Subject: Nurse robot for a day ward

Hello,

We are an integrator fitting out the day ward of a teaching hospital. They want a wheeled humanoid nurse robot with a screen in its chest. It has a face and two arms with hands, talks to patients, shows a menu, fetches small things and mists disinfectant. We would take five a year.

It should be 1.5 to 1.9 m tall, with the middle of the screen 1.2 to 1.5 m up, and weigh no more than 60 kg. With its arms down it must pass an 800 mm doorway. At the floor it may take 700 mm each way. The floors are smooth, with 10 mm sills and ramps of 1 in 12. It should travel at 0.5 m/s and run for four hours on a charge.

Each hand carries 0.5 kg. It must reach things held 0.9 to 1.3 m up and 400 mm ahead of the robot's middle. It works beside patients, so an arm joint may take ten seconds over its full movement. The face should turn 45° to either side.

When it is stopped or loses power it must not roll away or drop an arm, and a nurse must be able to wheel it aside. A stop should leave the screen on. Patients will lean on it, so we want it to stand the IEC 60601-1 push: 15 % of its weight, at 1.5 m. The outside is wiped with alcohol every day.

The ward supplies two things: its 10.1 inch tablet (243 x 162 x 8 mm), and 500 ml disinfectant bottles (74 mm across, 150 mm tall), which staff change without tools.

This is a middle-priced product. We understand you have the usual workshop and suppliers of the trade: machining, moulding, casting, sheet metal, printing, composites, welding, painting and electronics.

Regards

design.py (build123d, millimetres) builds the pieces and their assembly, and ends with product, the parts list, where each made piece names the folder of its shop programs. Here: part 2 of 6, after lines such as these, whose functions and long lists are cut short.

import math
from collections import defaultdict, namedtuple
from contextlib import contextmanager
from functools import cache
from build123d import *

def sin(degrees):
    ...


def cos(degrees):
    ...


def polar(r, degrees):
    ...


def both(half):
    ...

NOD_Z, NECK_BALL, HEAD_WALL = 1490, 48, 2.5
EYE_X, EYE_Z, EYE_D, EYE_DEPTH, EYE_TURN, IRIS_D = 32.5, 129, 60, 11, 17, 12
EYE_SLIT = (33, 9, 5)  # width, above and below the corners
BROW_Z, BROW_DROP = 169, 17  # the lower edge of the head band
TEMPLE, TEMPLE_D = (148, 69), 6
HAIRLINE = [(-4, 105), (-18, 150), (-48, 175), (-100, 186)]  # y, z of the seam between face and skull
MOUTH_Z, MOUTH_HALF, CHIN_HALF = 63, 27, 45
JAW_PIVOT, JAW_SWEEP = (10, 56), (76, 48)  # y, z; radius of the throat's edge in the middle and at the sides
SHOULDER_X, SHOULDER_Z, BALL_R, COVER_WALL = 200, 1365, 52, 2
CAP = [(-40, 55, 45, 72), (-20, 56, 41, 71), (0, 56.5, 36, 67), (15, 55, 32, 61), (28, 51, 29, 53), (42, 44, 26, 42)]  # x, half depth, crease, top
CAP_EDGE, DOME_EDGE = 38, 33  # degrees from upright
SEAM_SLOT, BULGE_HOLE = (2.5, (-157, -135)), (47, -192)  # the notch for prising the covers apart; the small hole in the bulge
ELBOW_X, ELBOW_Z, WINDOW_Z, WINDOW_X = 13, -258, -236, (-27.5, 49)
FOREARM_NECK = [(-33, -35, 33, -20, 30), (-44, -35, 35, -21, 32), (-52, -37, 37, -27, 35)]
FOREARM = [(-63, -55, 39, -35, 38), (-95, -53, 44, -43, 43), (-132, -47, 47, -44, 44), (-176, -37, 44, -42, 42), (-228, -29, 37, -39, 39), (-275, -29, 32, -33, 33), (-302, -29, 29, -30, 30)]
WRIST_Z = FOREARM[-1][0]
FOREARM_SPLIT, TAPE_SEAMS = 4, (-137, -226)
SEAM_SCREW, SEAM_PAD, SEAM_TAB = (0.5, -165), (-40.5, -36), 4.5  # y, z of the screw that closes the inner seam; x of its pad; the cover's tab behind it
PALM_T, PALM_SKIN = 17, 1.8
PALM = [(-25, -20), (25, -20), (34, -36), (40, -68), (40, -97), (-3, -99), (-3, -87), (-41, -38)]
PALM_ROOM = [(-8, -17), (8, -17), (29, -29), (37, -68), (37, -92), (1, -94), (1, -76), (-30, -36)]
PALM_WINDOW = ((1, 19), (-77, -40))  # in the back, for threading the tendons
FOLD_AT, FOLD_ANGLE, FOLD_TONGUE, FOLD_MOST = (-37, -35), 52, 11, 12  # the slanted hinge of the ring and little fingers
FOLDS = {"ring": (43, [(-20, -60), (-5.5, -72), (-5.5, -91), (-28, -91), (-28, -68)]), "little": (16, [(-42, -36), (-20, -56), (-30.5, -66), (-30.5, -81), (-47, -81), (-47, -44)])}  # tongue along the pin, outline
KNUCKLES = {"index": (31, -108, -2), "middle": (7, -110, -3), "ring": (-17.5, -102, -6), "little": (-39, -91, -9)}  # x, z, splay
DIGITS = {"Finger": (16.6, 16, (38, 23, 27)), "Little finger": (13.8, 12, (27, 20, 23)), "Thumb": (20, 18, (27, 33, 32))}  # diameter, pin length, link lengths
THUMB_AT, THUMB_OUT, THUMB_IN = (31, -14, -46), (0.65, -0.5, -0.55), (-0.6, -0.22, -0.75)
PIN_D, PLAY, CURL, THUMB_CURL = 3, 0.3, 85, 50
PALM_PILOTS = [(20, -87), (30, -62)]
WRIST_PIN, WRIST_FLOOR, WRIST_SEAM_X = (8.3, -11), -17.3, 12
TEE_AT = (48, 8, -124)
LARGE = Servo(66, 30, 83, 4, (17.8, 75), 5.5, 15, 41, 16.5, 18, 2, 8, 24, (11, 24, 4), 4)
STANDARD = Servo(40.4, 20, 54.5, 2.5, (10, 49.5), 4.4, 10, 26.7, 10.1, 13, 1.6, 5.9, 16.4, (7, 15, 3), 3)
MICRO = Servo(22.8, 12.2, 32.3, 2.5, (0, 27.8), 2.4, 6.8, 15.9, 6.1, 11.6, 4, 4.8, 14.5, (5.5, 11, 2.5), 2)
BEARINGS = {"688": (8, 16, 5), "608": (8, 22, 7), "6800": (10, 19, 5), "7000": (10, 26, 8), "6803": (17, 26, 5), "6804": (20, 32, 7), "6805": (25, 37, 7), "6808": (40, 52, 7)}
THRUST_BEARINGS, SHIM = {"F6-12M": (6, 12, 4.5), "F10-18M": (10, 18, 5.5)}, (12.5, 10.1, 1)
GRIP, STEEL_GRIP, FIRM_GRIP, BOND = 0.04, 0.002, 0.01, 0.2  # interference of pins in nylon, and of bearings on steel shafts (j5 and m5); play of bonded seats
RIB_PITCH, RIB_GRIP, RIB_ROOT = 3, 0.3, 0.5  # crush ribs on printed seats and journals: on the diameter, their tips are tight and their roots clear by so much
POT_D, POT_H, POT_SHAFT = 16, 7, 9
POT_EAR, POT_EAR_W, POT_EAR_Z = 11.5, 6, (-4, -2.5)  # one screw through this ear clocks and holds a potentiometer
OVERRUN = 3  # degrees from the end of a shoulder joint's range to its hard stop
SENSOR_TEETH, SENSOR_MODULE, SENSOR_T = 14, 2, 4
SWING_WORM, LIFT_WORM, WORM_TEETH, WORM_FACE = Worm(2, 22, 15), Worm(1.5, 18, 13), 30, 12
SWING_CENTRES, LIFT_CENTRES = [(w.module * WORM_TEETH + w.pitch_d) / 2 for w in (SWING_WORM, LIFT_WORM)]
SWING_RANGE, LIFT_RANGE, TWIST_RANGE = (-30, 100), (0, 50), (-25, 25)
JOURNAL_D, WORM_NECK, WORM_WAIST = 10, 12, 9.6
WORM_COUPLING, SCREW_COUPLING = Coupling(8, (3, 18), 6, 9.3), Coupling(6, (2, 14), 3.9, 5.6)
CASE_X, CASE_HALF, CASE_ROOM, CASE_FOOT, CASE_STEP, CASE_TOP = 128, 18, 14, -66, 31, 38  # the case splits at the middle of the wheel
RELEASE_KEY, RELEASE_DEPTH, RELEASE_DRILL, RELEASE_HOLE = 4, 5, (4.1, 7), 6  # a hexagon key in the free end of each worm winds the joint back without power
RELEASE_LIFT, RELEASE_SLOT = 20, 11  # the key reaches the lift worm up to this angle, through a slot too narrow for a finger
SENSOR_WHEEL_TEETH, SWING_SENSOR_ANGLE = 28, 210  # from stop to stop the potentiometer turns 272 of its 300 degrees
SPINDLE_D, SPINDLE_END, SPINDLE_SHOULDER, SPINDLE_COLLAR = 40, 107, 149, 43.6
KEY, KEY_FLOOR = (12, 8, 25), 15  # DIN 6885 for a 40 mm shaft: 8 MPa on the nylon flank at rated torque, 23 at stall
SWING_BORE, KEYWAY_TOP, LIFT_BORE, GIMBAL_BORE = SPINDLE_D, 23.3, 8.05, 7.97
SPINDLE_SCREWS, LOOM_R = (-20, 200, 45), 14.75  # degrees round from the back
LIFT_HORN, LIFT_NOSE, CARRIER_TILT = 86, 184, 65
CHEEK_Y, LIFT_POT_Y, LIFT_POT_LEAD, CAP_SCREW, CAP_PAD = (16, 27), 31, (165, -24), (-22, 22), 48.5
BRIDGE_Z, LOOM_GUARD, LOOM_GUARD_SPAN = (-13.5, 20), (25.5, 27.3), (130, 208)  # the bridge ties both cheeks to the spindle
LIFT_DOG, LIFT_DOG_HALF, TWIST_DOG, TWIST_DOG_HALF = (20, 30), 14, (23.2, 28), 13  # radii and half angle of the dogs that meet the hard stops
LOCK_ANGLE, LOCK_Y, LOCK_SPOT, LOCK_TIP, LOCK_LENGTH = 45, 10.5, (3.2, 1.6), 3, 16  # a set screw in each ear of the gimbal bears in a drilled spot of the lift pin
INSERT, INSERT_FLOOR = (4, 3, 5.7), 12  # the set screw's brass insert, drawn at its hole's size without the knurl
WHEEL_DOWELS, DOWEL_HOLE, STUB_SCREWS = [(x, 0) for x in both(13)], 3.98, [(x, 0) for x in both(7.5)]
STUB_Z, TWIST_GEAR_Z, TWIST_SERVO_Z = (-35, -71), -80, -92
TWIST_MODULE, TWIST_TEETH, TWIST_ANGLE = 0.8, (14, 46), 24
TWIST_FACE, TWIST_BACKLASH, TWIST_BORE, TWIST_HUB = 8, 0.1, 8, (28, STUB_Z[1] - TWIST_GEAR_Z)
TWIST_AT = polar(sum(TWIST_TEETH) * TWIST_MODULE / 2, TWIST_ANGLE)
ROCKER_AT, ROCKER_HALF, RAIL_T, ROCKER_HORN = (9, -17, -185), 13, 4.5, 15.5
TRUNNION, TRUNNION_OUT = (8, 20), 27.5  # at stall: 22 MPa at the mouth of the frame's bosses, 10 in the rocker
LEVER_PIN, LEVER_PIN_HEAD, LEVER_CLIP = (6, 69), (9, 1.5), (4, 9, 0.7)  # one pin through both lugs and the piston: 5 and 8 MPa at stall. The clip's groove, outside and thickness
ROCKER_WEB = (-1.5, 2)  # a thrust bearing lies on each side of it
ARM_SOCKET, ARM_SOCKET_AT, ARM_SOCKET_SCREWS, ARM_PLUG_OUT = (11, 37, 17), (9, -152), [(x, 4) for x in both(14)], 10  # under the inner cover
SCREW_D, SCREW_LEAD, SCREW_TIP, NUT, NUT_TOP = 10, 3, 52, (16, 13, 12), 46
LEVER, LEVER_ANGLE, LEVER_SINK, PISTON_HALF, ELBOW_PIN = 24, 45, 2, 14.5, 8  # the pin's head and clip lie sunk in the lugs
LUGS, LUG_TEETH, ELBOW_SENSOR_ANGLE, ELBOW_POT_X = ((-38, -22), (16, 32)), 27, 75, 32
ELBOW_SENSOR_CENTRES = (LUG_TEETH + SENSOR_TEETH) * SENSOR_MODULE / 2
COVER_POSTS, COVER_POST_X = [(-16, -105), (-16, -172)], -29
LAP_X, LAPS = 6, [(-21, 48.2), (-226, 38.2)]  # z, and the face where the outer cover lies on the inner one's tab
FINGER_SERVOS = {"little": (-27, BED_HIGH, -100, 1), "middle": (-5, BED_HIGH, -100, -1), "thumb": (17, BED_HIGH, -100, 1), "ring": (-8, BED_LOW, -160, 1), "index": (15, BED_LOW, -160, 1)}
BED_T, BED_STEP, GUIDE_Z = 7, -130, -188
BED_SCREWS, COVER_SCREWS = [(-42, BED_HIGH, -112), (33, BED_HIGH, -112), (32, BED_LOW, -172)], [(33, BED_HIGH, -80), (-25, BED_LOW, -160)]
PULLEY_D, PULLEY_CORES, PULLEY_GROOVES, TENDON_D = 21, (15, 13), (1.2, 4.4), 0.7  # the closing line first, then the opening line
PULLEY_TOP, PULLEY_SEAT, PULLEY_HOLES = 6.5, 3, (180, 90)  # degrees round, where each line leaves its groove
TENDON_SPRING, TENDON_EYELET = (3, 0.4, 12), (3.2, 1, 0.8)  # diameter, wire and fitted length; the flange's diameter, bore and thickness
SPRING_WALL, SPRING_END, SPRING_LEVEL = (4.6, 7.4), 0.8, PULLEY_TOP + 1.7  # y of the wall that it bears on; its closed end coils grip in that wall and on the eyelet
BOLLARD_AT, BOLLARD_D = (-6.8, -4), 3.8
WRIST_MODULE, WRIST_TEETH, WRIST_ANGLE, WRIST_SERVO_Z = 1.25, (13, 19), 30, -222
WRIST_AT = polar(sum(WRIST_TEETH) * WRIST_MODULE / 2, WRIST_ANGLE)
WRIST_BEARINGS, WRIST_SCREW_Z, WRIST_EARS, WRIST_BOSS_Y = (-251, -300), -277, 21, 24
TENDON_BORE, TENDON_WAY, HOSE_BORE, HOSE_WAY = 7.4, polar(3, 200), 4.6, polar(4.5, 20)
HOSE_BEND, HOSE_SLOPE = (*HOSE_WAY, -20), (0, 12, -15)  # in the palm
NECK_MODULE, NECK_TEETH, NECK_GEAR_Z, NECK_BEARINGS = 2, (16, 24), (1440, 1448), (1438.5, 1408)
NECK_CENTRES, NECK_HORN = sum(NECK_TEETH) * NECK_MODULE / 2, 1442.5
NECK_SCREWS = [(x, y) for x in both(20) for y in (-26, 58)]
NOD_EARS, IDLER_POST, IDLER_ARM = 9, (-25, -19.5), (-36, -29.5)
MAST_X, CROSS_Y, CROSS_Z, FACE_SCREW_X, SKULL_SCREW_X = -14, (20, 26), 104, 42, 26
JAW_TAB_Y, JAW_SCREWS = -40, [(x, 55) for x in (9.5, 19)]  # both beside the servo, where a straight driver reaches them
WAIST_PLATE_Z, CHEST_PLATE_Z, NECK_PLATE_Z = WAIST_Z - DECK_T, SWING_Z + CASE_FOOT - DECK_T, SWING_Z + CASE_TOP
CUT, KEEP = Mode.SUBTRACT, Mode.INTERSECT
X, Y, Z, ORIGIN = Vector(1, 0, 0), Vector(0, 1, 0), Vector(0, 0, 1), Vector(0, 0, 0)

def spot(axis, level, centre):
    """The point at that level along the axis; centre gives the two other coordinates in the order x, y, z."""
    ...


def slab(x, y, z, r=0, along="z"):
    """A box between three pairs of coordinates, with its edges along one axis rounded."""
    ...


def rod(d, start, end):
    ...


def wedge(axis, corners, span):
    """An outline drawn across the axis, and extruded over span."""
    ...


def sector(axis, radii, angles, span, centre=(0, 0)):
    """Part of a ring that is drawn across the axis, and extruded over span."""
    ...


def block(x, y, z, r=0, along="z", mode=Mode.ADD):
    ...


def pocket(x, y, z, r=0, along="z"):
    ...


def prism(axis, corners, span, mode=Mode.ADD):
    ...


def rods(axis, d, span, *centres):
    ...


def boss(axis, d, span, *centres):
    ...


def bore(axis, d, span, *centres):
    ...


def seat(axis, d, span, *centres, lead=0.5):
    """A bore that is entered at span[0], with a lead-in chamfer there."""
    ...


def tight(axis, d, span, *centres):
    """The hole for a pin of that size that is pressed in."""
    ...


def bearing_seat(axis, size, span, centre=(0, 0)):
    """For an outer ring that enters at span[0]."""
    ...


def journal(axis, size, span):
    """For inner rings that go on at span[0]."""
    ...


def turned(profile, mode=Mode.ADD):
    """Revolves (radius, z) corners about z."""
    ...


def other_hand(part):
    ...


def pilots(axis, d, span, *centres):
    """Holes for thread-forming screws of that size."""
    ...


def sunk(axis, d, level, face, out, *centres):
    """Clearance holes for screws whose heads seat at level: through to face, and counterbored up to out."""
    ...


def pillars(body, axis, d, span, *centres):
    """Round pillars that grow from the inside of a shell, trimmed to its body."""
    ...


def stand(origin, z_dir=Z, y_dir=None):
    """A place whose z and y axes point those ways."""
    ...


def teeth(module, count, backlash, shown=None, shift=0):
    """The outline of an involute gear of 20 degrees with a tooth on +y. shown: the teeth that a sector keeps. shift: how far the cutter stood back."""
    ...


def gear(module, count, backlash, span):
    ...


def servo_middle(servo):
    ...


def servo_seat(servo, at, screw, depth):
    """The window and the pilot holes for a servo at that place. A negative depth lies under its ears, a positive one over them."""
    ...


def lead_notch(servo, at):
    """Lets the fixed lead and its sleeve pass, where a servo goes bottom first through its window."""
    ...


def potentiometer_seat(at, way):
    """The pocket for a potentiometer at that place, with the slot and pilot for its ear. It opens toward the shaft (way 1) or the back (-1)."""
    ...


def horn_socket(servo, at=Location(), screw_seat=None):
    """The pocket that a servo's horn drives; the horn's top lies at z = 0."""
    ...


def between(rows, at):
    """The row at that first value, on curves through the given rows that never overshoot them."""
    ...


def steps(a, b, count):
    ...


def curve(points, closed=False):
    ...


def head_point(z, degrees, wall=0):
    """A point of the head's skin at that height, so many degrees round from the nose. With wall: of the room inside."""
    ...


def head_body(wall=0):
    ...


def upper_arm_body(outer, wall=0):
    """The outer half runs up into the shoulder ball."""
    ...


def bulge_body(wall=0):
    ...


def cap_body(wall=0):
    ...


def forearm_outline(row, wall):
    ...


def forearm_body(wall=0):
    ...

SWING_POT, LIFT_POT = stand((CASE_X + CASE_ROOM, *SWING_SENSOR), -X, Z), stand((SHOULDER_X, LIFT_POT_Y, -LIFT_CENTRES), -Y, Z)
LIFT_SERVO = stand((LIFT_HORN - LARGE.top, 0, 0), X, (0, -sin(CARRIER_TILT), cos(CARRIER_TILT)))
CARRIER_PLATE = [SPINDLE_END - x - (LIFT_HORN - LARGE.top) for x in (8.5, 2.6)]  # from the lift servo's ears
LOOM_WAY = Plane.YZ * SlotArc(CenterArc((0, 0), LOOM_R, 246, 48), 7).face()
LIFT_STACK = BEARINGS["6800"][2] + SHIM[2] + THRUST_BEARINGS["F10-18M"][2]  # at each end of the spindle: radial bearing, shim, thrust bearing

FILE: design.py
def spindle_ring(toothed):
    """Between the swing wheel and a bearing's inner ring, over the end of the key."""
    width = CASE_ROOM - WORM_FACE / 2
    with BuildPart() as ring:
        boss("z", SPINDLE_COLLAR, (0, width))
        if toothed:
            gear(SENSOR_MODULE, SENSOR_WHEEL_TEETH, 0, (1.7, width - 0.6))  # clear of the worm
        else:
            boss("z", SPINDLE_D + 12, (0, width - 0.6))
        seat("z", SPINDLE_D + RIB_GRIP + PLAY, (0, CASE_ROOM), lead=0.3)
        pocket(both(KEY[0] / 2 + 0.05), (0, KEYWAY_TOP), (0, (KEY[2] - WORM_FACE) / 2 + 0.1))
    return ring.part


def make_spindle_spacer():
    return spindle_ring(toothed=False)


def make_sensor_wheel():
    return spindle_ring(toothed=True)


def coupler(servo, coupling):
    """Between a servo's horn and a shaft with a cross pin."""
    shaft, (pin, length), level, height = coupling
    with BuildPart() as part:
        boss("z", servo.horn[1] + 4, (0.5 - servo.horn[2], 2))
        boss("z", length + 2, (0, height))
        horn_socket(servo)
        seat("z", shaft + PLAY, (height, 0), lead=0.3)
        pocket(both(length), both(pin / 2 + 0.1), (level - pin / 2 - 0.5, height))
    return part.part


def make_worm_coupler():
    return coupler(LARGE, WORM_COUPLING)


def make_screw_coupler():
    return coupler(STANDARD, SCREW_COUPLING)


@cache
def make_shoulder_yoke_left():
    """The hollow swing spindle, and the fork that carries the lift pin. The lift worm and the looms run through it."""
    pivot, plate, (low, high) = (SHOULDER_X, -LIFT_CENTRES), SHOULDER_X + CAP[0][0] + 0.5, BRIDGE_Z
    from_pivot = lambda x, z: (pivot[0] + x, pivot[1] + z)
    cap_screw, back = from_pivot(*CAP_SCREW), [(plate, high), (plate + 8, high)]
    stops = (270 + LIFT_RANGE[0] - OVERRUN - LIFT_DOG_HALF, 270 + LIFT_RANGE[1] + OVERRUN + LIFT_DOG_HALF)
    with BuildPart() as yoke:
        journal("x", "6808", (SPINDLE_END, SPINDLE_SHOULDER))
        boss("x", SPINDLE_COLLAR, (SPINDLE_SHOULDER, plate + 6))
        boss("x", 26, (plate, LIFT_NOSE))
        prism("y", [*back, (LIFT_NOSE, 4), (LIFT_NOSE, low), from_pivot(-LOOM_GUARD[0], 2), (plate, pivot[1] + 2)], both(CHEEK_Y[0]))
        for s in (-1, 1):
            cheek = [s * y for y in CHEEK_Y]
            prism("y", [*back, (LIFT_NOSE - 9, 2.5), (LIFT_NOSE + 2, 2.5), from_pivot(*polar(LIFT_DOG[1] - 1, 10)), pivot, from_pivot(*polar(LIFT_DOG[1] - 1, 232)), from_pivot(-19, -4), from_pivot(-26, 2), (plate, pivot[1] + 2)], cheek)
            boss("y", 2 * LIFT_DOG[0] - 2, cheek, pivot)
            for angles in ((230, stops[0]), (stops[1], 372)):  # the lift's hard stops
                add(sector("y", (15, LIFT_DOG[1]), angles, cheek, pivot))
            # The covers swing over the cheek as the arm lifts and twists: its lower edge is bevelled, and the cap's post is cranked
            bevel = Face(Wire.make_polygon([(pivot[0] - r, s * y, pivot[1]) for r, y in ((29.4, CHEEK_Y[0] - 2), (22, CHEEK_Y[1] + 0.5), (36, CHEEK_Y[1] + 0.5), (36, CHEEK_Y[0] - 2))]))
            add(Solid.revolve(bevel, 80, Axis(spot("y", 0, pivot), -Y)), mode=CUT)
            height = [cap_screw[1] + z for z in both(4.5)]
            block((cap_screw[0] - 14, cap_screw[0] - 3), (cheek[0], s * CAP_PAD), height)
            block((cap_screw[0] - 14, cap_screw[0] + 4.5), (s * (CAP_PAD - 3.6), s * CAP_PAD), height, 3, "y")
        add(LIFT_POT * slab(both(POT_D / 2 + 3), (-POT_D / 2 - 3, POT_EAR + 5.5), (-POT_H, LIFT_POT_Y - CHEEK_Y[1]), 8))
        bore("y", 2 * LOOM_GUARD[0] + 0.6, both(CHEEK_Y[0]), pivot)
        bore("x", JOURNAL_D + 1.5, (SPINDLE_END, LIFT_NOSE))
        for x, way in ((SPINDLE_END, 1), (LIFT_NOSE, -1)):  # the radial bearings' outer rings float, and the thrust bearings seat
            bearing_seat("x", "6800", (x, x + way * (BEARINGS["6800"][2] + 0.5)))
            bore("x", THRUST_BEARINGS["F10-18M"][1] + 0.5, (x, x + way * LIFT_STACK))
        extrude(Pos(SPINDLE_END, 0, 0) * LOOM_WAY, amount=plate + 9 - SPINDLE_END, dir=X, mode=CUT)
        pocket((SPINDLE_SHOULDER + 3, LIFT_NOSE), both(9.6), (-31, low))  # the looms turn down into the arm
        add(sector("y", LOOM_GUARD, (LOOM_GUARD_SPAN[0], 175), both(CHEEK_Y[0]), pivot))  # and slide over this guard, clear of the lift wheel
        add(sector("y", LOOM_GUARD, (175, LOOM_GUARD_SPAN[1]), both(CHEEK_Y[0] - 2), pivot))
        pocket((SPINDLE_END, CASE_X + KEY[2] / 2), both(KEY[0] / 2), (KEY_FLOOR, SPINDLE_D))
        pilots("x", 2.9, (SPINDLE_END, SPINDLE_END + 13), *[polar(15, a) for a in SPINDLE_SCREWS])
        bore("y", 18, (-CHEEK_Y[1], CHEEK_Y[1] - 2), pivot)
        bore("y", 12, (0, LIFT_POT_Y), pivot)
        for s in (-1, 1):
            bearing_seat("y", "608", (s * CHEEK_Y[0], s * (CHEEK_Y[0] + BEARINGS["608"][2])), pivot)
            pilots("y", 2.9, (s * CAP_PAD, s * (CAP_PAD - 10)), cap_screw)
        potentiometer_seat(LIFT_POT, -1)
        bore("y", 4, (0, CHEEK_Y[1]), LIFT_POT_LEAD)
    return yoke.part


def make_shoulder_yoke_right():
    return other_hand(make_shoulder_yoke_left())


@cache
def make_servo_carrier_left():
    """Holds the lift servo on the spindle's inner end, and closes the spindle's bearing stack."""
    face, flange = LARGE.ear_t, CARRIER_PLATE[1]
    near, far = [servo_middle(LARGE) + s * LARGE.ears / 2 for s in (1, -1)]
    with BuildPart() as carrier:
        boss("x", SPINDLE_COLLAR, (SPINDLE_END - 6, SPINDLE_END))
        block((SPINDLE_END, SPINDLE_END + 8), both(KEY[0] / 2 - 0.15), (KEY_FLOOR + 0.2, KEY_FLOOR + 3.8))  # a tongue in the keyway clocks it
        add(LIFT_SERVO * slab(both(15), (far, near), CARRIER_PLATE))
        add(LIFT_SERVO * slab(both(15), (near - 8.2, near), (face, flange)))
        add(LIFT_SERVO * slab(both(15), (far, far + 8.2), (face, flange)))
        servo_seat(LARGE, LIFT_SERVO, 4.2, 11)
        bore("x", 19.6, (LIFT_HORN, SPINDLE_END))
        extrude(Pos(LIFT_HORN, 0, 0) * LOOM_WAY, amount=30, dir=X, mode=CUT)
        sunk("x", 2.9, SPINDLE_END - 6, SPINDLE_END, LIFT_HORN, *[polar(15, a) for a in SPINDLE_SCREWS])
    return carrier.part


def make_servo_carrier_right():
    return other_hand(make_servo_carrier_left())


LOCK_WAY = Vector(cos(LOCK_ANGLE), 0, sin(LOCK_ANGLE))


def make_gimbal():
    """Turns on the lift pin with the worm wheel between its ears; the upper arm twists on its stub."""
    top, bottom = STUB_Z
    with BuildPart() as gimbal:
        boss("y", 36, both(15))
        block(both(18), both(15), (top + 2, 0))
        boss("y", 10.4, both(CHEEK_Y[0] - 0.1))
        pocket(both(20), both(WORM_FACE / 2 + 0.1), (-25.5, 20))
        turned([(0, top + 2), (14, top + 2), (14, top + PLAY), (3.9, top + PLAY), (3.9, bottom - 3), (3.4, bottom - 3.5), (0, bottom - 3.5)])
        journal("z", "6805", (bottom, top + PLAY))  # the twist gear is screwed against its end, which leaves the bearings their end play
        for s in (-1, 1):
            add(sector("y", LIFT_DOG, [270 + a for a in both(LIFT_DOG_HALF)], (s * 14, s * (CHEEK_Y[1] - 4))))
        add(sector("z", (17, TWIST_DOG[1]), both(TWIST_DOG_HALF), (top + 2, top + 9)))
        add(sector("z", TWIST_DOG, both(TWIST_DOG_HALF), (top - 6, top + 2)))
        for end in both(CHEEK_Y[0] - 0.1):
            seat("y", GIMBAL_BORE, (end, 0), lead=0.3)
        with BuildSketch(Plane.XZ) as slots, Locations(*WHEEL_DOWELS):  # slots, so that the lift pin alone centres the wheel
            SlotCenterToCenter(0.8, 4 + BOND)
        extrude(slots.sketch, amount=15, both=True, mode=CUT)
        for d, floor in ((INSERT[1] + 0.2, 0), (INSERT[0] - GRIP, INSERT_FLOOR - 1)):
            add([rod(d, Y * y + LOCK_WAY * floor, Y * y + LOCK_WAY * 20) for y in both(LOCK_Y)], mode=CUT)
        bore("z", 4.3, (bottom - 1, -25), *STUB_SCREWS)
        bore("z", 7.8, (TWIST_GEAR_Z + 49.5, -25), *STUB_SCREWS)
    return gimbal.part


LIFT_PIN, LIFT_PIN_HEAD = (8 + STEEL_GRIP, 50), (11, 2)
LIFT_PIN_SLOT = ((-1.52, 1.02), 5.5)  # its sides and depth: the flat of the potentiometer's shaft is bonded into it
LIFT_PIN_END = LIFT_PIN[1] - CHEEK_Y[0] - BEARINGS["608"][2]  # behind the middle of the gimbal


def make_lift_pin():
    """It is pushed in from the front up to its head, and out again from behind once the set screws and the potentiometer are off."""
    (d, length), (head, thick), (sides, depth) = LIFT_PIN, LIFT_PIN_HEAD, LIFT_PIN_SLOT
    with BuildPart() as pin:
        turned([(0, 0), (d / 2 - 0.5, 0), (d / 2, -0.5), (d / 2, -length), (head / 2, -length), (head / 2, -length - thick), (0, -length - thick)])
        pocket(both(d), sides, (-depth, 0))
        r, sink = LOCK_SPOT[0] / 2, LOCK_SPOT[1]
        dimple = Solid.revolve(Face(Wire.make_polygon([(0, 0, -sink), (r, 0, 0.6 * r - sink), (r, 0, 1), (0, 0, 1)])), 360, Axis.Z)
        add([stand((0, d / 2, z - LIFT_PIN_END), Y) * dimple for z in both(LOCK_Y)], mode=CUT)
    return pin.part


def inboard(degrees, gap=0):
    """All that lies on the chest's side of a slope through the shoulder's middle."""
    return wedge("y", [(gap, 0), (gap + 200 * sin(degrees), 200 * cos(degrees)), (-200, 200), (-200, 0)], both(100))


def make_shoulder_cap():
    with BuildPart() as cap:
        add(cap_body())
        add(cap_body(COVER_WALL), mode=CUT)
        add(inboard(CAP_EDGE), mode=KEEP)
        for s in (-1, 1):
            pillars(cap_body(1), "y", 11, (s * CAP_PAD, s * 70), CAP_SCREW)
            sunk("y", 2.9, s * (CAP_PAD + 2.5), s * CAP_PAD, s * 70, CAP_SCREW)
    return cap.part


# ---------------------------------------------------------------- upper arm

TWIST_SERVO = Pos(*TWIST_AT, TWIST_SERVO_Z)
ELBOW_SERVO = stand((0, 0, ROCKER_HORN + STANDARD.top), -Z, -Y)
ELBOW_SENSOR = (ELBOW_SENSOR_CENTRES * cos(ELBOW_SENSOR_ANGLE), ELBOW_Z + ELBOW_SENSOR_CENTRES * sin(ELBOW_SENSOR_ANGLE))
LEVER_AT = (-LEVER * cos(LEVER_ANGLE), -LEVER * sin(LEVER_ANGLE))
ELBOW_DUCT = (ROCKER_AT[0], 16)
ELBOW_POT = stand((ELBOW_POT_X, *ELBOW_SENSOR), X, Z)
ARM_CONNECTOR = Pos(ROCKER_AT[0] - ROCKER_HALF - 0.5 - RAIL_T - ARM_SOCKET[0] / 2, *ARM_SOCKET_AT) * Rot(0, 0, 90)  # y points away from the rail


def make_twist_gear():
    with BuildPart() as wheel:
        gear(TWIST_MODULE, TWIST_TEETH[1], TWIST_BACKLASH, (0, TWIST_FACE))
        boss("z", TWIST_HUB[0], (0, TWIST_HUB[1]))
        seat("z", TWIST_BORE, (TWIST_HUB[1], 0))
        bore("z", 4, (0, 10), *STUB_SCREWS)
    return wheel.part


@cache
def make_upper_arm_frame_left():
    x, (top, bottom) = ROCKER_AT[0], STUB_Z
    rails = [x + s * (ROCKER_HALF + 0.5 + t) for s in (-1, 1) for t in (RAIL_T, 0)]
    lugs = (ELBOW_X + LUGS[0][1], ELBOW_X + LUGS[1][0])
    with BuildPart() as frame:
        boss("z", 45, (bottom, top))
        block((-10, 10), both(27), (-124, -45), 3)
        pocket(both(12), both(20), (TWIST_GEAR_Z - 3, bottom))  # the twist gear goes in from the side
        pocket((-11, 5), (-9, 21), (-116, TWIST_GEAR_Z - 9), 4, "x")
        block((0, 32), (-30, 29.5), (TWIST_SERVO_Z - 9, TWIST_SERVO_Z), 3)
        servo_seat(STANDARD, TWIST_SERVO, 3.5, -9)
        pocket((TWIST_AT[0], 40), (TWIST_AT[1] + STANDARD.nose + 0.3, TWIST_AT[1] + STANDARD.nose - STANDARD.length - 0.3), (TWIST_SERVO_Z - 10, TWIST_SERVO_Z))
        prism("x", [(-27, -120), (-27, -195), (-6, -206), (-6, -225), (28.5, -225), (28.5, -120)], (rails[0], rails[2]))
        room = upper_arm_body(True, COVER_WALL + 0.5).fuse(bulge_body(COVER_WALL + 0.5), slab((-30, 10), both(30), (-220, -150)))
        pillars(room, "x", 2 * TRUNNION[0] + 1, [x + end for end in both(TRUNNION_OUT)], ROCKER_AT[1:])
        pocket((rails[1], rails[3]), (-30, 25.2), (-214, -124.5))
        prism("x", [(-6, -222), (28, -222), (24, -238), (7.5, ELBOW_Z - 4), (-8.5, ELBOW_Z), (-6, -244)], (lugs[0] + 2, lugs[1] - 2))
        boss("x", 17, (lugs[0] + 2, lugs[1] - 2), (0, ELBOW_Z))
        boss("x", 10.4, (lugs[0] + 0.1, lugs[1] - 0.1), (0, ELBOW_Z))
        boss("x", POT_D + 5, (rails[3], ELBOW_POT_X), ELBOW_SENSOR)
        add(ELBOW_POT * slab(both(POT_EAR_W / 2 + 2), (0, POT_EAR + 5.5), (rails[3] - ELBOW_POT_X, 0), 2))
        for s, limit in zip((-1, 1), TWIST_RANGE):  # the twist's hard stops
            add(sector("z", (21, TWIST_DOG[1]), sorted(limit + s * (OVERRUN + TWIST_DOG_HALF + a) for a in (0, 25)), (top - 9, top)))
        boss("x", 9, (COVER_POST_X, rails[0] + 1), *COVER_POSTS)
        bore("z", 33, (bottom, top))
        bearing_seat("z", "6805", (top, top - 7))
        bearing_seat("z", "6805", (bottom, bottom + 7))
        for s in (-1, 1):
            tight("x", TRUNNION[0], (x + s * TRUNNION_OUT, x), ROCKER_AT[1:])
        tight("x", ELBOW_PIN, (lugs[0] + 0.1, lugs[1]), (0, ELBOW_Z))
        potentiometer_seat(ELBOW_POT, 1)
        bore("x", 6, (x, ELBOW_POT_X), ELBOW_SENSOR)
        bore("z", 14, (ELBOW_Z - 10, -210), ELBOW_DUCT)
        pocket((rails[0] - 1, x), (4, 23), (-216, -194), 4, "x")  # the loom crosses to the elbow
        pocket((rails[0] - 1, x), (-22, 10), (-142, -126), 4, "x")  # the elbow servo's lead
        pilots("x", 2.9, (COVER_POST_X, COVER_POST_X + 10), *COVER_POSTS)
        pilots("x", 2.2, rails[:2], *[(ARM_SOCKET_AT[0] + y, ARM_SOCKET_AT[1] + z) for y, z in ARM_SOCKET_SCREWS])
    return frame.part


def make_upper_arm_frame_right():
    return other_hand(make_upper_arm_frame_left())


def make_elbow_rocker():
    """Carries the elbow servo and the lead screw's two thrust bearings, and rocks on two pins. Its underside stops the piston."""
    near, far = [-servo_middle(STANDARD) + s * (STANDARD.ears / 2 + 1.2) for s in (-1, 1)]
    face = ROCKER_HORN + STANDARD.top - STANDARD.ear_t
    with BuildPart() as rocker:
        block(both(ROCKER_HALF), both(11), (-6.2, 8.5))
        block(both(10), (near, far), (-5, 2.5))
        block(both(10), (near, near + 7.9), (0, face))
        block(both(10), (far - 7.9, far), (0, face))
        prism("x", [(15, 0), (far - 1, 0), (far - 1, 20)], both(2))
        servo_seat(STANDARD, ELBOW_SERVO, 3.5, 9)
        bore("z", 15.5, (6, 8.5))  # for the nut's socket wrench
        for span in zip((-6.2, 6), ROCKER_WEB):
            seat("z", THRUST_BEARINGS["F6-12M"][1] + 0.5, span, lead=0.3)
        bore("z", SCREW_COUPLING.shaft + PLAY, ROCKER_WEB)
        for s in (-1, 1):
            seat("x", TRUNNION[0] + 0.2, (s * ROCKER_HALF, s * (TRUNNION_OUT - TRUNNION[1] - 0.2)), lead=0.3)
    return rocker.part


def make_elbow_piston():
    """The thrust collar: it holds the nut, and pulls the forearm's lugs."""
    with BuildPart() as piston:
        boss("x", 18, both(PISTON_HALF))
        prism("x", [(-8.9, 0), (7.5, 0), (7.5, 29), (-8.9, 29)], both(PISTON_HALF))
        block(both(11.5), both(9), (27, NUT_TOP + 3), 2)
        pocket(both(15), both(NUT[1] / 2 + 0.15), (NUT_TOP - NUT[2] - 0.25, NUT_TOP))
        seat("z", SCREW_D + 0.8, (NUT_TOP + 3, 1))
        pocket(both(4), (0, 10), (11, 25), 3, "y")  # for greasing the screw
        for end in both(PISTON_HALF):
            seat("x", LEVER_PIN[0] + 0.2, (end, 0))
    return piston.part


def make_sensor_gear():
    with BuildPart() as wheel:
        gear(SENSOR_MODULE, SENSOR_TEETH, 0.3, both(SENSOR_T / 2))
        add(rod(3 + BOND, -Z * 3, Z * 3) - slab(both(2), (1 + BOND / 2, 2), both(4)), mode=CUT)
    return wheel.part


def elbow_window():
    pocket(WINDOW_X, both(60), (-320, WINDOW_Z))
    add(slab(both(70), both(60), (-320, ELBOW_Z - 8)) - rod(68, (-80, 0, ELBOW_Z - 5), (80, 0, ELBOW_Z - 5)), mode=CUT)


def make_outer_cover():
    with BuildPart() as cover:
        add([upper_arm_body(True), bulge_body()])
        add(upper_arm_body(True, COVER_WALL), mode=CUT)
        add(bulge_body(COVER_WALL) & slab((24, 70), both(60), (-320, 0)), mode=CUT)
        for z, face in LAPS:
            for s in (-1, 1):
                pillars(upper_arm_body(True, 0.8), "y", 9, (s * face, s * 60), (LAP_X, z))
                pocket((-5, LAP_X + 5.3), (s * face, s * (face - 6)), (z - 5.3, z + 5.3))
                sunk("y", 2.2, s * (face + 1.5), s * face, s * 60, (LAP_X, z))
        pocket((-60, 0.25), both(60), (-320, 60))
        pocket((0, SEAM_SLOT[0]), both(60), SEAM_SLOT[1])
        bore("y", 2.5, both(60), BULGE_HOLE)
        key_way = [(r * cos(a) + (LIFT_CENTRES + up) * sin(a), (LIFT_CENTRES + up) * cos(a) - r * sin(a)) for a, up, reach in ((0, RELEASE_HOLE / 2, (25, 60)), (RELEASE_LIFT, -RELEASE_HOLE / 2, (60, 25))) for r in reach]
        prism("y", key_way, both(RELEASE_SLOT / 2), CUT)  # the key reaches the lift worm here
        pillars(bulge_body(0.8), "x", 6, (ROCKER_AT[0] + TRUNNION_OUT + 0.6, 70), *[(y, ROCKER_AT[2]) for y in both(ROCKER_AT[1])])  # keeps the trunnion in
        add(inboard(DOME_EDGE), mode=CUT)
        elbow_window()
    return cover.part


@cache
def make_inner_cover_left():
    with BuildPart() as cover:
        add(upper_arm_body(False))
        add(upper_arm_body(False, COVER_WALL), mode=CUT)
        pocket((-0.25, 20), both(60), (-320, 60))
        pocket(both(60), both(60), (-5, 10))
        elbow_window()
        for z, face in LAPS:
            for s in (-1, 1):
                add(slab((-8, -0.25), (s * (face - 5), s * 60), (z - 5, z + 5)) & upper_arm_body(False, 0.8))
                block((-4, LAP_X + 5), (s * face, s * (face - 5)), (z - 5, z + 5))
                pilots("y", 2.2, (s * face, s * (face - 6)), (LAP_X, z))
        pillars(upper_arm_body(False, 0.8), "x", 11, (COVER_POST_X, -50), *COVER_POSTS)
        pillars(upper_arm_body(False, 0.8), "x", 6, (ROCKER_AT[0] - TRUNNION_OUT - 0.6, -50), ROCKER_AT[1:])  # keeps the trunnion in
        sunk("x", 2.9, COVER_POST_X - 2.5, COVER_POST_X, -50, *COVER_POSTS)
    return cover.part


def make_inner_cover_right():
    return other_hand(make_inner_cover_left())


# ---------------------------------------------------------------- forearm

WRIST_SERVO = stand((*WRIST_AT, WRIST_SERVO_Z), -Z, Y)
WRIST_SCREWS = [(x, WRIST_SCREW_Z) for x in both(WRIST_EARS)]


def finger_servo(finger):
    x, level, z, way = FINGER_SERVOS[finger]
    return stand((x, level, z - way * servo_middle(STANDARD)), Y, Z * way)


@cache
def forearm_skin():
    with BuildPart() as skin:
        add(forearm_body())
        add(forearm_body(COVER_WALL), mode=CUT)
        for z in TAPE_SEAMS:
            outer, inner = (Face(forearm_outline(between(FOREARM, z), wall)) for wall in (-2, 0.5))
            extrude(Pos(0, 0, -0.4) * (outer - inner), amount=0.8, dir=Z, mode=CUT)
    return skin.part

@cache
def make_forearm_shell_left():
    top, inside = FOREARM_NECK[0][0], forearm_body(0.8)
    with BuildPart() as shell:
        add(forearm_skin())
        pocket(both(70), (FOREARM_SPLIT, 60), (-320, FOREARM[0][0] - 3))
        for lug in LUGS:
            foot = (max(lug[0], -31), min(lug[1], 29))
            prism("x", [(-19, -10), (22, -10), (20, top + 3), (14, top - 1), (-11, top - 1), (-19, top + 4)], lug)
            add(slab(foot, both(30), (top - 9, top - 1)) & inside)
            boss("x", 14, lug, LEVER_AT)
        boss("x", SENSOR_MODULE * LUG_TEETH, LUGS[0])
        extrude(stand((LUGS[1][0], 0, 0), X, Z) * teeth(SENSOR_MODULE, LUG_TEETH, 0.2, range(-2, 9)), amount=LUGS[1][1] - LUGS[1][0], dir=X)
        bore("x", 13.5, both(50))
        bearing_seat("x", "688", (LUGS[0][1], LUGS[0][1] - 5))
        bearing_seat("x", "688", (LUGS[1][0], LUGS[1][0] + 5))
        for face, way in ((LUGS[0][0], 1), (LUGS[1][1], -1)):
            bore("x", LEVER_CLIP[1] + 1, (face, face + way * LEVER_SINK), LEVER_AT)
            tight("x", LEVER_PIN[0], (face + way * LEVER_SINK, 0), LEVER_AT)
        pocket((LUGS[0][0], LUGS[0][0] + LEVER_SINK), (-40, LEVER_AT[0]), [LEVER_AT[1] + z for z in both(LEVER_CLIP[1] / 2 + 0.5)])  # the clip slides in from the front
        pocket((-17, 11), (-6, 22), (top - 6, top + 1), 6)  # the servo leads come in here
        for x, level, z in BED_SCREWS:
            pillars(inside, "y", 8, (level - BED_T, -60), (x, z))
            pilots("y", 2.9, (level - BED_T, level - BED_T - 9), (x, z))
        pillars(inside, "y", 8, (0, -60), *WRIST_SCREWS)
        pilots("y", 2.9, (0, -10.5), *WRIST_SCREWS)
        boss("x", 6, SEAM_PAD, SEAM_SCREW)
        bore("x", 2.6, SEAM_PAD, SEAM_SCREW)
    return shell.part


def make_forearm_shell_right():
    return other_hand(make_forearm_shell_left())


@cache
def make_forearm_cover_left():
    with BuildPart() as cover:
        add(forearm_skin())
        block(both(70), (FOREARM_SPLIT + 0.2, 60), (-320, FOREARM[0][0] - 3.2), mode=KEEP)
        for x, level, z in COVER_SCREWS + [(0, WRIST_BOSS_Y, WRIST_SCREW_Z)]:
            pillars(forearm_body(0.8), "y", 9.6, (level, 60), (x, z))
            sunk("y", 2.9, level + 3.5, level, 60, (x, z))
        tab, width = (SEAM_PAD[1], SEAM_PAD[1] + SEAM_TAB), [SEAM_SCREW[1] + z for z in both(3)]
        add(slab((-60, tab[1]), (FOREARM_SPLIT + 0.5, FOREARM_SPLIT + 4), width) & forearm_body(0.8))
        block(tab, (SEAM_SCREW[0] - 3, FOREARM_SPLIT + 1), width)
        pilots("x", 2.2, tab, SEAM_SCREW)
    return cover.part


def make_forearm_cover_right():
    return other_hand(make_forearm_cover_left())


@cache
def make_servo_bed_left():
    high, low = FINGER_SERVOS["thumb"][1], FINGER_SERVOS["index"][1]
    with BuildPart() as bed:
        prism("y", [(-42, -69), (34, -69), (38, -78), (38, BED_STEP - 1), (-42, BED_STEP - 1), (-46, -116), (-46, -76)], (high - BED_T, high))
        prism("y", [(-30, BED_STEP + 1), (37, BED_STEP + 1), (37, -178), (30, GUIDE_Z - 3), (-22, GUIDE_Z - 3), (-30, -168)], (low - BED_T, low))
        block((-30, 37), (low - BED_T, high), (BED_STEP - 1.5, BED_STEP + 1.5))
        block((-15, 8), (low - 1, 30), (GUIDE_Z - 3, GUIDE_Z), 4)  # the guide gathers the tendons, and keeps the upper ones over the lower pulleys
        for level in (low, high):
            lines = [level + STANDARD.top + z for z in PULLEY_GROOVES]
            pocket((-11, 4), (lines[0] - 0.5, lines[1] + 1.5), (GUIDE_Z - 4, GUIDE_Z + 0.2), 2)
        for finger in FINGER_SERVOS:
            servo_seat(STANDARD, finger_servo(finger), 3.5, -BED_T)
            lead_notch(STANDARD, finger_servo(finger))
        for x, level, z in BED_SCREWS:
            bore("y", 3.3, (level, level - BED_T), (x, z))
        for x, level, z in COVER_SCREWS:
            pilots("y", 2.9, (level, level - BED_T), (x, z))
    return bed.part


def make_servo_bed_right():
    return other_hand(make_servo_bed_left())


def make_tendon_pulley():
    """One groove winds the closing line in while the other pays the opening line out."""
    rim = PULLEY_D / 2
    grooves = [corner for z, core in zip(PULLEY_GROOVES, PULLEY_CORES) for corner in ((rim, z - 1.1), (core / 2, z - 0.5), (core / 2, z + 0.5), (rim, z + 1.1))]
    with BuildPart() as pulley:
        turned([(0, -2.5), (rim, -2.5), *grooves, (rim, PULLEY_TOP), (0, PULLEY_TOP)])
        top, lane = PULLEY_TOP + TENDON_SPRING[0], TENDON_EYELET[0] / 2 + PLAY
        block(both(lane + 1.8), (-9, SPRING_WALL[1]), (PULLEY_TOP, top), 1)
        pocket(both(lane), (-rim, SPRING_WALL[0] - SPRING_END), (PULLEY_TOP, top))
        block(both(lane + 0.5), (SPRING_WALL[0] - SPRING_END, SPRING_WALL[1] - 1), (top, top + 1.2))
        bore("y", TENDON_SPRING[0] - GRIP, (SPRING_WALL[0] - SPRING_END, SPRING_WALL[0]), (0, SPRING_LEVEL))
        horn_socket(STANDARD, screw_seat=PULLEY_SEAT)
        pocket(both(lane + 2), both(2), (PULLEY_TOP, top))
        # The opening line comes up behind the spring's wall, and passes through it
        bore("z", 1.6, (PULLEY_GROOVES[1], top), polar(SPRING_WALL[1], PULLEY_HOLES[1]))
        bore("y", 1.2, SPRING_WALL, (0, SPRING_LEVEL))
        # The closing line comes up beside the screw's head, and is made fast to the bollard with two round turns and a knot
        add(rod(1.6, (*polar(PULLEY_CORES[0] / 2 + 0.5, PULLEY_HOLES[0]), PULLEY_GROOVES[0]), (*polar(4, PULLEY_HOLES[0]), PULLEY_SEAT + 0.3)), mode=CUT)
        pocket((-5.2, -3), both(0.9), (PULLEY_SEAT, PULLEY_TOP))
        boss("z", BOLLARD_D, (PULLEY_TOP, top), BOLLARD_AT)
        boss("z", BOLLARD_D + 1.2, (top - 1, top), BOLLARD_AT)
    return pulley.part


@cache
def make_wrist_housing_left():
    top, bottom = WRIST_BEARINGS
    ears = [WRIST_AT[1] + servo_middle(STANDARD) + y for y in both(STANDARD.ears / 2)]
    with BuildPart() as housing:
        block(both(40), both(40), (top - 4, top))
        block(both(40), both(40), (WRIST_Z + 0.2, WRIST_Z + 4))
        for y in ((ears[0] - 2, ears[0] + 6.7), (ears[1] - 6.7, ears[1] + 2)):
            block([WRIST_AT[0] + x for x in both(10)], y, (top, WRIST_SERVO_Z - STANDARD.ear_t))
        add(forearm_body(COVER_WALL + 0.3), mode=KEEP)
        boss("z", 32, (WRIST_Z + 0.2, top))
        block(both(WRIST_EARS + 4), (0, 3.5), (WRIST_SCREW_Z - 6, WRIST_SCREW_Z + 6))
        boss("y", 9, (0, WRIST_BOSS_Y), (0, WRIST_SCREW_Z))
        bore("z", 22.5, (WRIST_Z, top))
        bearing_seat("z", "6803", (top, top - 5))
        bearing_seat("z", "6803", (WRIST_Z + 0.2, bottom + 5))
        servo_seat(STANDARD, WRIST_SERVO, 3.5, 9)
        bore("y", 3.3, (0, 4), *WRIST_SCREWS)
        pilots("y", 2.9, (WRIST_BOSS_Y, WRIST_BOSS_Y - 9), (0, WRIST_SCREW_Z))
    return housing.part


def make_wrist_housing_right():
    return other_hand(make_wrist_housing_left())


def make_wrist_pinion():
    with BuildPart() as pinion:
        boss("z", 18.6, (-2.5, 1))
        gear(WRIST_MODULE, WRIST_TEETH[0], 0.15, (1, 11))
        horn_socket(STANDARD, screw_seat=3)
    return pinion.part


def make_wrist_shaft():
    """The large wrist gear on its hollow shaft, from the end of the forearm. The tendons and the spray hose pass through it, each in a bore of their own."""
    top, end = WRIST_BEARINGS[0] - WRIST_Z, WRIST_PIN[1] - 6
    with BuildPart() as shaft:
        gear(WRIST_MODULE, WRIST_TEETH[1], 0.15, (top + 1.5, top + 10.8))
        boss("z", 19.4, (top, top + 2))
        journal("z", "6803", (end, top))
        for span in ((top + 10.8, 0), (end, 0)):
            seat("z", TENDON_BORE, span, TENDON_WAY)
        seat("z", HOSE_BORE, (top + 10.8, end), HOSE_WAY, lead=0.3)
        bore("x", 4.2, both(10), WRIST_PIN)
    return shaft.part


# ---------------------------------------------------------------- hand

FOLD = stand((FOLD_AT[0], 0, FOLD_AT[1]), (cos(FOLD_ANGLE), 0, -sin(FOLD_ANGLE)), Y)  # z along the pin, x away from the palm
THUMB = stand(THUMB_AT, -Vector(THUMB_OUT), -Vector(THUMB_IN))
KINDS = {"thumb": "Thumb", "index": "Finger", "middle": "Finger", "ring": "Finger", "little": "Little finger"}


def knuckle_place(finger):
    if finger == "thumb":
        return THUMB
    x, z, splay = KNUCKLES[finger]
    return Pos(x, 0, z) * Rot(0, -splay, 0)


def tendon_arm(kind):
    """How far the tendons pass from the pins."""
    return DIGITS[kind][0] / 2 - 2.6


def ball_end(kind, length):
    """A round link that comes down from +z and ends in a ball about the origin."""
    r = DIGITS[kind][0] / 2
    outline = Wire([Edge.make_three_point_arc((0, 0, -r), (r * sin(45), 0, -r * cos(45)), (r, 0, 0)), *Wire.make_polygon([(r, 0, 0), (r, 0, length), (0, 0, length), (0, 0, -r)], close=False).edges()])
    return Solid.revolve(Face(outline), 360, Axis.Z).rotate(Axis.Z, 90)


def fork(kind, at, length):
    """In a ball end: the slot for the next link's tongue with the stop that it meets when straight, the pin's hole and the two tendon ways."""
    d, arm = DIGITS[kind][0], tendon_arm(kind)
    add(at * (slab(both(0.2 * d + PLAY), both(d), (-d, arm + 1)) - slab(both(d), (1.4 - arm, -0.1), (arm - 1, d))), mode=CUT)
    add(at * rod(PIN_D - GRIP, -X * d, X * d), mode=CUT)
    add([at * rod(2.2, (0, y, 0), (0, y, length)) for y in both(arm)], mode=CUT)


def finger_link(kind, number):
    d, _, lengths = DIGITS[kind]
    r, arm, length, last = d / 2, tendon_arm(kind), lengths[number], number == 2
    end = Pos(0, 0, -length + r * last)
    with BuildPart() as link:
        add(end * ball_end(kind, length - r * last - 0.55 * r))
        add(Solid.make_sphere(r + PLAY).rotate(Axis.X, 90), mode=CUT)
        pocket(both(d), (-d, 0.4), (-r - PLAY - 0.1, 0))  # room to curl
        boss("x", 2 * (arm - 1.3), both(0.2 * d))
        add(rod(2 * arm + 1.4, -X * 0.2 * d, X * 0.2 * d) & slab(both(d), (0, d), (0, d)))  # the opening line runs over this heel, which ends at the stop
        block(both(0.2 * d), both(arm - 1.3), (-r - 2, 0))
        bore("x", PIN_D + PLAY, both(d))
        if last:
            bore("z", 2.2, (0, -r - 6), *[(0, y) for y in both(arm)])
            bore("y", 3, both(d), (0, -r - 5))  # the lines are knotted here
        else:
            fork(kind, end, length)
        if length > 30:
            turned([(r - 0.3, -0.55 * length), (r + 0.2, -0.55 * length + 0.5), (r + 0.2, -0.55 * length - 0.5)], CUT)
    return link.part


def make_finger_base():
    return finger_link("Finger", 0)


def make_finger_middle():
    return finger_link("Finger", 1)


def make_finger_tip():
    return finger_link("Finger", 2)


def make_little_finger_base():
    return finger_link("Little finger", 0)


def make_little_finger_middle():
    return finger_link("Little finger", 1)


def make_little_finger_tip():
    return finger_link("Little finger", 2)


def make_thumb_base():
    return finger_link("Thumb", 0)


def make_thumb_middle():
    return finger_link("Thumb", 1)


def make_thumb_tip():
    return finger_link("Thumb", 2)


def fold_edge(gap, lean=0):
    """All that lies on the palm's side of the slanted hinge, up to gap from its pin."""
    return FOLD * wedge("z", [(gap + lean, -12), (gap, 12), (-120, 12), (-120, -12)], (-40, 110))


def hose_duct(d):
    """Leads the spray hose from the wrist shaft out through the back of the palm, apart from the tendons."""
    bend, slope = Vector(HOSE_BEND), Vector(HOSE_SLOPE)
    start, leave = bend + Z * 4, bend + slope.normalized() * 4
    path = Wire([Edge.make_tangent_arc(start, -Z, leave), Edge.make_line(leave, bend + slope)])
    return Solid.sweep(Face(Wire.make_circle(d / 2, Plane(start))), path)


@cache
def bare_palm():
    half = PALM_T / 2
    with BuildPart() as palm:
        prism("y", PALM, both(half))
        chamfer(palm.edges().filter_by(Axis.Y, reverse=True), 1.2)
        block(both(23), (-11.5, 12), (-23, -2), 4)
        boss("x", 11, both(25), WRIST_PIN)
        boss("z", 19.6, (-2, WRIST_BEARINGS[1] - WRIST_Z))
        pocket(both(WRIST_SEAM_X), (-12, -10.5), (-18, -16.5))
        for x in both(WRIST_SEAM_X):
            pocket((x - 0.5, x + 0.5), (-12, -10.5), (-18, 0))
        add(THUMB * Rot(-THUMB_CURL, 0, 0) * rod(DIGITS["Thumb"][0] + 1, -Z * 4, -Z * 20), mode=CUT)  # room for the thumb to close
        for finger in ("thumb", "index", "middle"):
            add(knuckle_place(finger) * ball_end(KINDS[finger], 14))
        add(wedge("y", PALM_ROOM, both(half - PALM_SKIN)).cut(*rods("y", 7, both(half), *PALM_PILOTS)), mode=CUT)
        seat("z", BEARINGS["6803"][0], (WRIST_BEARINGS[1] - WRIST_Z, WRIST_FLOOR), lead=0.3)
        tight("x", 4, both(25), WRIST_PIN)
        for finger in ("thumb", "index", "middle"):
            fork(KINDS[finger], knuckle_place(finger), 20)
        for along, _ in FOLDS.values():
            add(FOLD * slab((-7.5, 20), both(half + 1), (along - FOLD_TONGUE / 2 - PLAY, along + FOLD_TONGUE / 2 + PLAY)), mode=CUT)
        add(FOLD * rod(PIN_D - GRIP, -Z * 20, Z * 57), mode=CUT)
        pilots("y", 2.9, (half, -2), *PALM_PILOTS)
        pocket(PALM_WINDOW[0], (0, half), PALM_WINDOW[1], 5, "y")
    return palm.part


def make_palm_left():
    with BuildPart() as palm:
        add(bare_palm())
        add(hose_duct(HOSE_BORE + 3.4) & slab(both(20), both(PALM_T / 2 - 0.5), (-40, WRIST_FLOOR)))
        add(hose_duct(HOSE_BORE + 0.8), mode=CUT)
    return palm.part


def make_palm_right():
    return other_hand(bare_palm())


def fold_ways(finger, y):
    """Where a tendon crosses the hinge, enters the folding piece, and turns toward the knuckle."""
    along = FOLDS[finger][0]
    return [(FOLD * Pos(x, y, along)).position for x in (-6, 7)] + [(knuckle_place(finger) * Pos(0, y, 12)).position]


def palm_fold(finger):
    along, outline = FOLDS[finger]
    kind = KINDS[finger]
    with BuildPart() as fold:
        prism("y", outline, both(PALM_T / 2))
        chamfer(fold.edges().filter_by(Axis.Y, reverse=True), 1.2)
        add(knuckle_place(finger) * ball_end(kind, 14))
        add(fold_edge(5.6, 4), mode=CUT)
        add(FOLD * rod(7.6, Z * (along - FOLD_TONGUE / 2), Z * (along + FOLD_TONGUE / 2)))
        add(FOLD * slab((0, 11), both(3), (along - FOLD_TONGUE / 2, along + FOLD_TONGUE / 2)))
        add(FOLD * rod(PIN_D + PLAY, ORIGIN, Z * 60), mode=CUT)
        fork(kind, knuckle_place(finger), 12)
        for y in both(tendon_arm(kind)):
            _, entry, turn = fold_ways(finger, y)
            way = (turn - entry).normalized()
            add(rod(3, entry - way * 4, turn + way), mode=CUT)
    return fold.part


def make_ring_fold_left():
    return palm_fold("ring")


def make_ring_fold_right():
    return other_hand(palm_fold("ring"))


def make_little_fold_left():
    return palm_fold("little")


def make_little_fold_right():
    return other_hand(palm_fold("little"))


HAND_COVER = [(-20, 14.5, -5), (24, 14.5, -5), (41, 23, -101), (-36, 23, -95)]


def make_hand_cover():
    with BuildPart() as cover:
        prism("y", [(x, z) for x, _, z in HAND_COVER], (0, 40))
        (_, y0, z0), (_, y1, z1) = HAND_COVER[1:3]
        prism("x", [(y0, z0), (y0 + 4, z0), (y1 + 4, z1), (y1, z1)], both(50), KEEP)
        for x, z in PALM_PILOTS:
            boss("y", 9.6, (PALM_T / 2, y0 + 2 + (y1 - y0) * (z - z0) / (z1 - z0)), (x, z))
        sunk("y", 2.9, PALM_T / 2 + 2.5, 0, 40, *PALM_PILOTS)
        mirror(about=Plane.YZ, mode=Mode.REPLACE)  # only the right hand has one
    return cover.part


def make_nozzle_clip():
    x, y, z = TEE_AT
    with BuildPart() as clip:
        prism("y", [(15, -90), (25, -57), (35, -57), (38, -96), (x + 2, z + 17), (x + 2, z + 9), (34, z + 9)], (PALM_T / 2, PALM_T / 2 + 2.5))
        boss("z", 15, (z + 9, z + 17), (x, y))
        seat("z", 12 + BOND, (z + 9, z + 20), (x, y), lead=0.3)
        bore("y", 3.3, (0, 20), *PALM_PILOTS)
    return clip.part


# ---------------------------------------------------------------- neck and head

NECK_SERVO = stand((0, NECK_CENTRES, NECK_HORN - STANDARD.top), Z, -Y)
NOD_SERVO = stand((NOD_EARS, 0, 0), X, Z)
JAW_SERVO = stand((MAST_X, *JAW_PIVOT), X, -Z)
FACE_SCREWS, SKULL_SCREWS = [[(x, CROSS_Z) for x in both(half)] for half in (FACE_SCREW_X, SKULL_SCREW_X)]


def make_neck_base():
    top, bottom = NECK_BEARINGS
    with BuildPart() as base:
        block(both(26), (-33, 80), (NECK_HORN - STANDARD.top + STANDARD.ear_t, NECK_PLATE_Z), 6)
        boss("z", 39, (bottom, top))
        bore("z", 28, (bottom, top))
        bearing_seat("z", "6804", (top, top - 7))
        bearing_seat("z", "6804", (bottom, bottom + 7))
        servo_seat(STANDARD, NECK_SERVO, 3.5, 9)
        bore("z", 4.4, (bottom, top), *NECK_SCREWS)
    return base.part


def make_neck_pinion():
    with BuildPart() as pinion:
        gear(NECK_MODULE, NECK_TEETH[0], 0.2, (NECK_GEAR_Z[0] - NECK_HORN, NECK_GEAR_Z[1] - 0.5 - NECK_HORN))
        horn_socket(STANDARD, screw_seat=2.5)
    return pinion.part


def make_neck_turntable():
    """From the nod axis: the turn gear on its hollow shaft, and the two posts that the head nods on."""
    low, high, top, bottom = [z - NOD_Z for z in NECK_GEAR_Z + NECK_BEARINGS]
    with BuildPart() as table:
        gear(NECK_MODULE, NECK_TEETH[1], 0.2, (low, high))
        boss("z", 55, (high, high + 2.5))
        boss("z", 23.6, (top, low))
        journal("z", "6804", (bottom - 4, top))
        turned([(11, bottom), (9.5, bottom), (9.5, bottom - 1.3), (11, bottom - 1.3)], CUT)  # DIN 471 groove
        block((NOD_EARS - 7, NOD_EARS), both(14), (high, 18.5), 3, "x")
        block(IDLER_POST, both(8), (high, 0))
        boss("x", 16, IDLER_POST)
        servo_seat(STANDARD, NOD_SERVO, 3.5, -7)
        lead_notch(STANDARD, NOD_SERVO)
        bore("x", 5.2, IDLER_POST)
        bore("z", 12, (bottom - 5, high + 3))
    return table.part


def make_head_carrier():
    horn = NOD_EARS + STANDARD.top
    with BuildPart() as carrier:
        for arm in ((horn - 2.5, horn + 4.5), IDLER_ARM):
            boss("x", 20, arm)
            block(arm, both(10), (0, 30))
        block((IDLER_ARM[0], horn + 4.5), both(10), (24, 30))
        prism("x", [(-10, 29), (10, 29), (22, 42), (CROSS_Y[1], 70), (CROSS_Y[1], CROSS_Z + 8), (CROSS_Y[0] - 8, CROSS_Z + 8), (-2, 80)], (MAST_X - 7, MAST_X))
        block(both(FACE_SCREW_X + 7), CROSS_Y, (CROSS_Z - 8, CROSS_Z + 8), 4, "y")
        horn_socket(STANDARD, stand((horn, 0, 0), X, Z), 3)
        tight("x", 5, IDLER_ARM)
        servo_seat(MICRO, JAW_SERVO, 2.2, -7)
        lead_notch(MICRO, JAW_SERVO)
        bore("y", 3.3, CROSS_Y, *FACE_SCREWS)
        pilots("y", 2.9, CROSS_Y, *SKULL_SCREWS)
    return carrier.part


def make_jaw_lever():
    horn, (y, z) = MAST_X + MICRO.top, JAW_PIVOT
    with BuildPart() as lever:
        boss("x", 16, (horn - 2, horn + 4), JAW_PIVOT)
        block((horn - 1, horn + 4), (JAW_TAB_Y, y), (z - 5, z + 4))
        block((horn - 1, JAW_SCREWS[1][0] + 4), (JAW_TAB_Y, JAW_TAB_Y + 3), (z - 5, z + 4))
        horn_socket(MICRO, stand((horn, y, z), X, Z), 2.5)
        bore("y", 2.6, (JAW_TAB_Y, JAW_TAB_Y + 3), *JAW_SCREWS)
    return lever.part


@cache
def head_skin():
    with BuildPart() as skin:
        add(head_body())
        add(head_body(HEAD_WALL), mode=CUT)
    return skin.part


def face_side(gap):
    """All that lies in front of the seam between face and skull."""
    line = [(-100, y + gap, z + gap) for y, z in HAIRLINE]
    rest = Wire.make_polygon([line[-1], (-100, -140, line[-1][2]), (-100, -140, -40), (-100, line[0][1], -40), line[0]], close=False)
    return Solid.extrude(Face(Wire([Edge.make_spline(line), *rest.edges()])), X * 200)


def jaw_zone(gap):
    """Between the mouth, the two slits and the throat."""
    top, low = MOUTH_Z + gap, 14
    mouth = Edge.make_three_point_arc((-MOUTH_HALF - gap, -130, top - 1.5), (0, -130, top), (MOUTH_HALF + gap, -130, top - 1.5))
    slits = Wire.make_polygon([mouth @ 1, (CHIN_HALF + gap, -130, low), (-CHIN_HALF - gap, -130, low), mouth @ 0], close=False)
    middle, sides = [r - 2 * gap for r in JAW_SWEEP]
    throat = Edge.make_three_point_arc((-60, sides), (0, middle), (60, sides))
    barrel = Solid.revolve(Face(Wire([throat, *Wire.make_polygon([throat @ 1, (60, 0), (-60, 0), throat @ 0], close=False).edges()])), 360, Axis.X)
    return Solid.extrude(Face(Wire([mouth, *slits.edges()])), Y * 95) - Pos(0, *JAW_PIVOT) * barrel


def eye_place(side):
    """On the floor of the eye's pocket, with z looking out."""
    skin = min((head_point(EYE_Z, a) for a in steps(10, 40, 120)), key=lambda p: abs(p.X - EYE_X))
    return stand((side * EYE_X, skin.Y, EYE_Z), (side * sin(EYE_TURN), -cos(EYE_TURN), 0), Z) * Pos(0, 0, -EYE_DEPTH - 0.5)


def almond(grow):
    width, above, below = EYE_SLIT
    ends = [(x, -1.5) for x in both(width / 2 + 2 * grow)]
    return Face(Wire([Edge.make_three_point_arc(ends[0], (0, y - 1.5), ends[1]) for y in (above + grow, -below - grow)]))


def make_face():
    band = [head_point(BROW_Z - BROW_DROP * (a / 62) ** 4, a) for a in steps(-62, 62, 20)]
    with BuildPart() as face:
        add(head_skin())
        add(face_side(-0.2), mode=KEEP)
        add(jaw_zone(0.5), mode=CUT)
        path = curve([p + Vector(p.X, p.Y, 0).normalized() * 0.3 for p in band])
        add(Solid.sweep(Face(Wire.make_circle(0.9, Plane(path @ 0, z_dir=path % 0))), path), mode=CUT)
        for side in (-1, 1):
            add(Solid.extrude(eye_place(side) * Pos(0, 0, -2) * almond(2), eye_place(side).z_axis.direction * 20) & head_body(1.2))
            extrude(eye_place(side) * almond(0), amount=25, dir=eye_place(side).z_axis.direction, mode=CUT)
            temple = head_point(TEMPLE[0], side * TEMPLE[1])
            out = Vector(temple.X, temple.Y / 2, 0).normalized()
            add(rod(TEMPLE_D, temple - out * 0.9, temple + out * 3), mode=CUT)
        pillars(head_body(1.2), "y", 9, (CROSS_Y[0], -110), *FACE_SCREWS)
        pilots("y", 2.9, (CROSS_Y[0], CROSS_Y[0] - 10), *FACE_SCREWS)
    return face.part
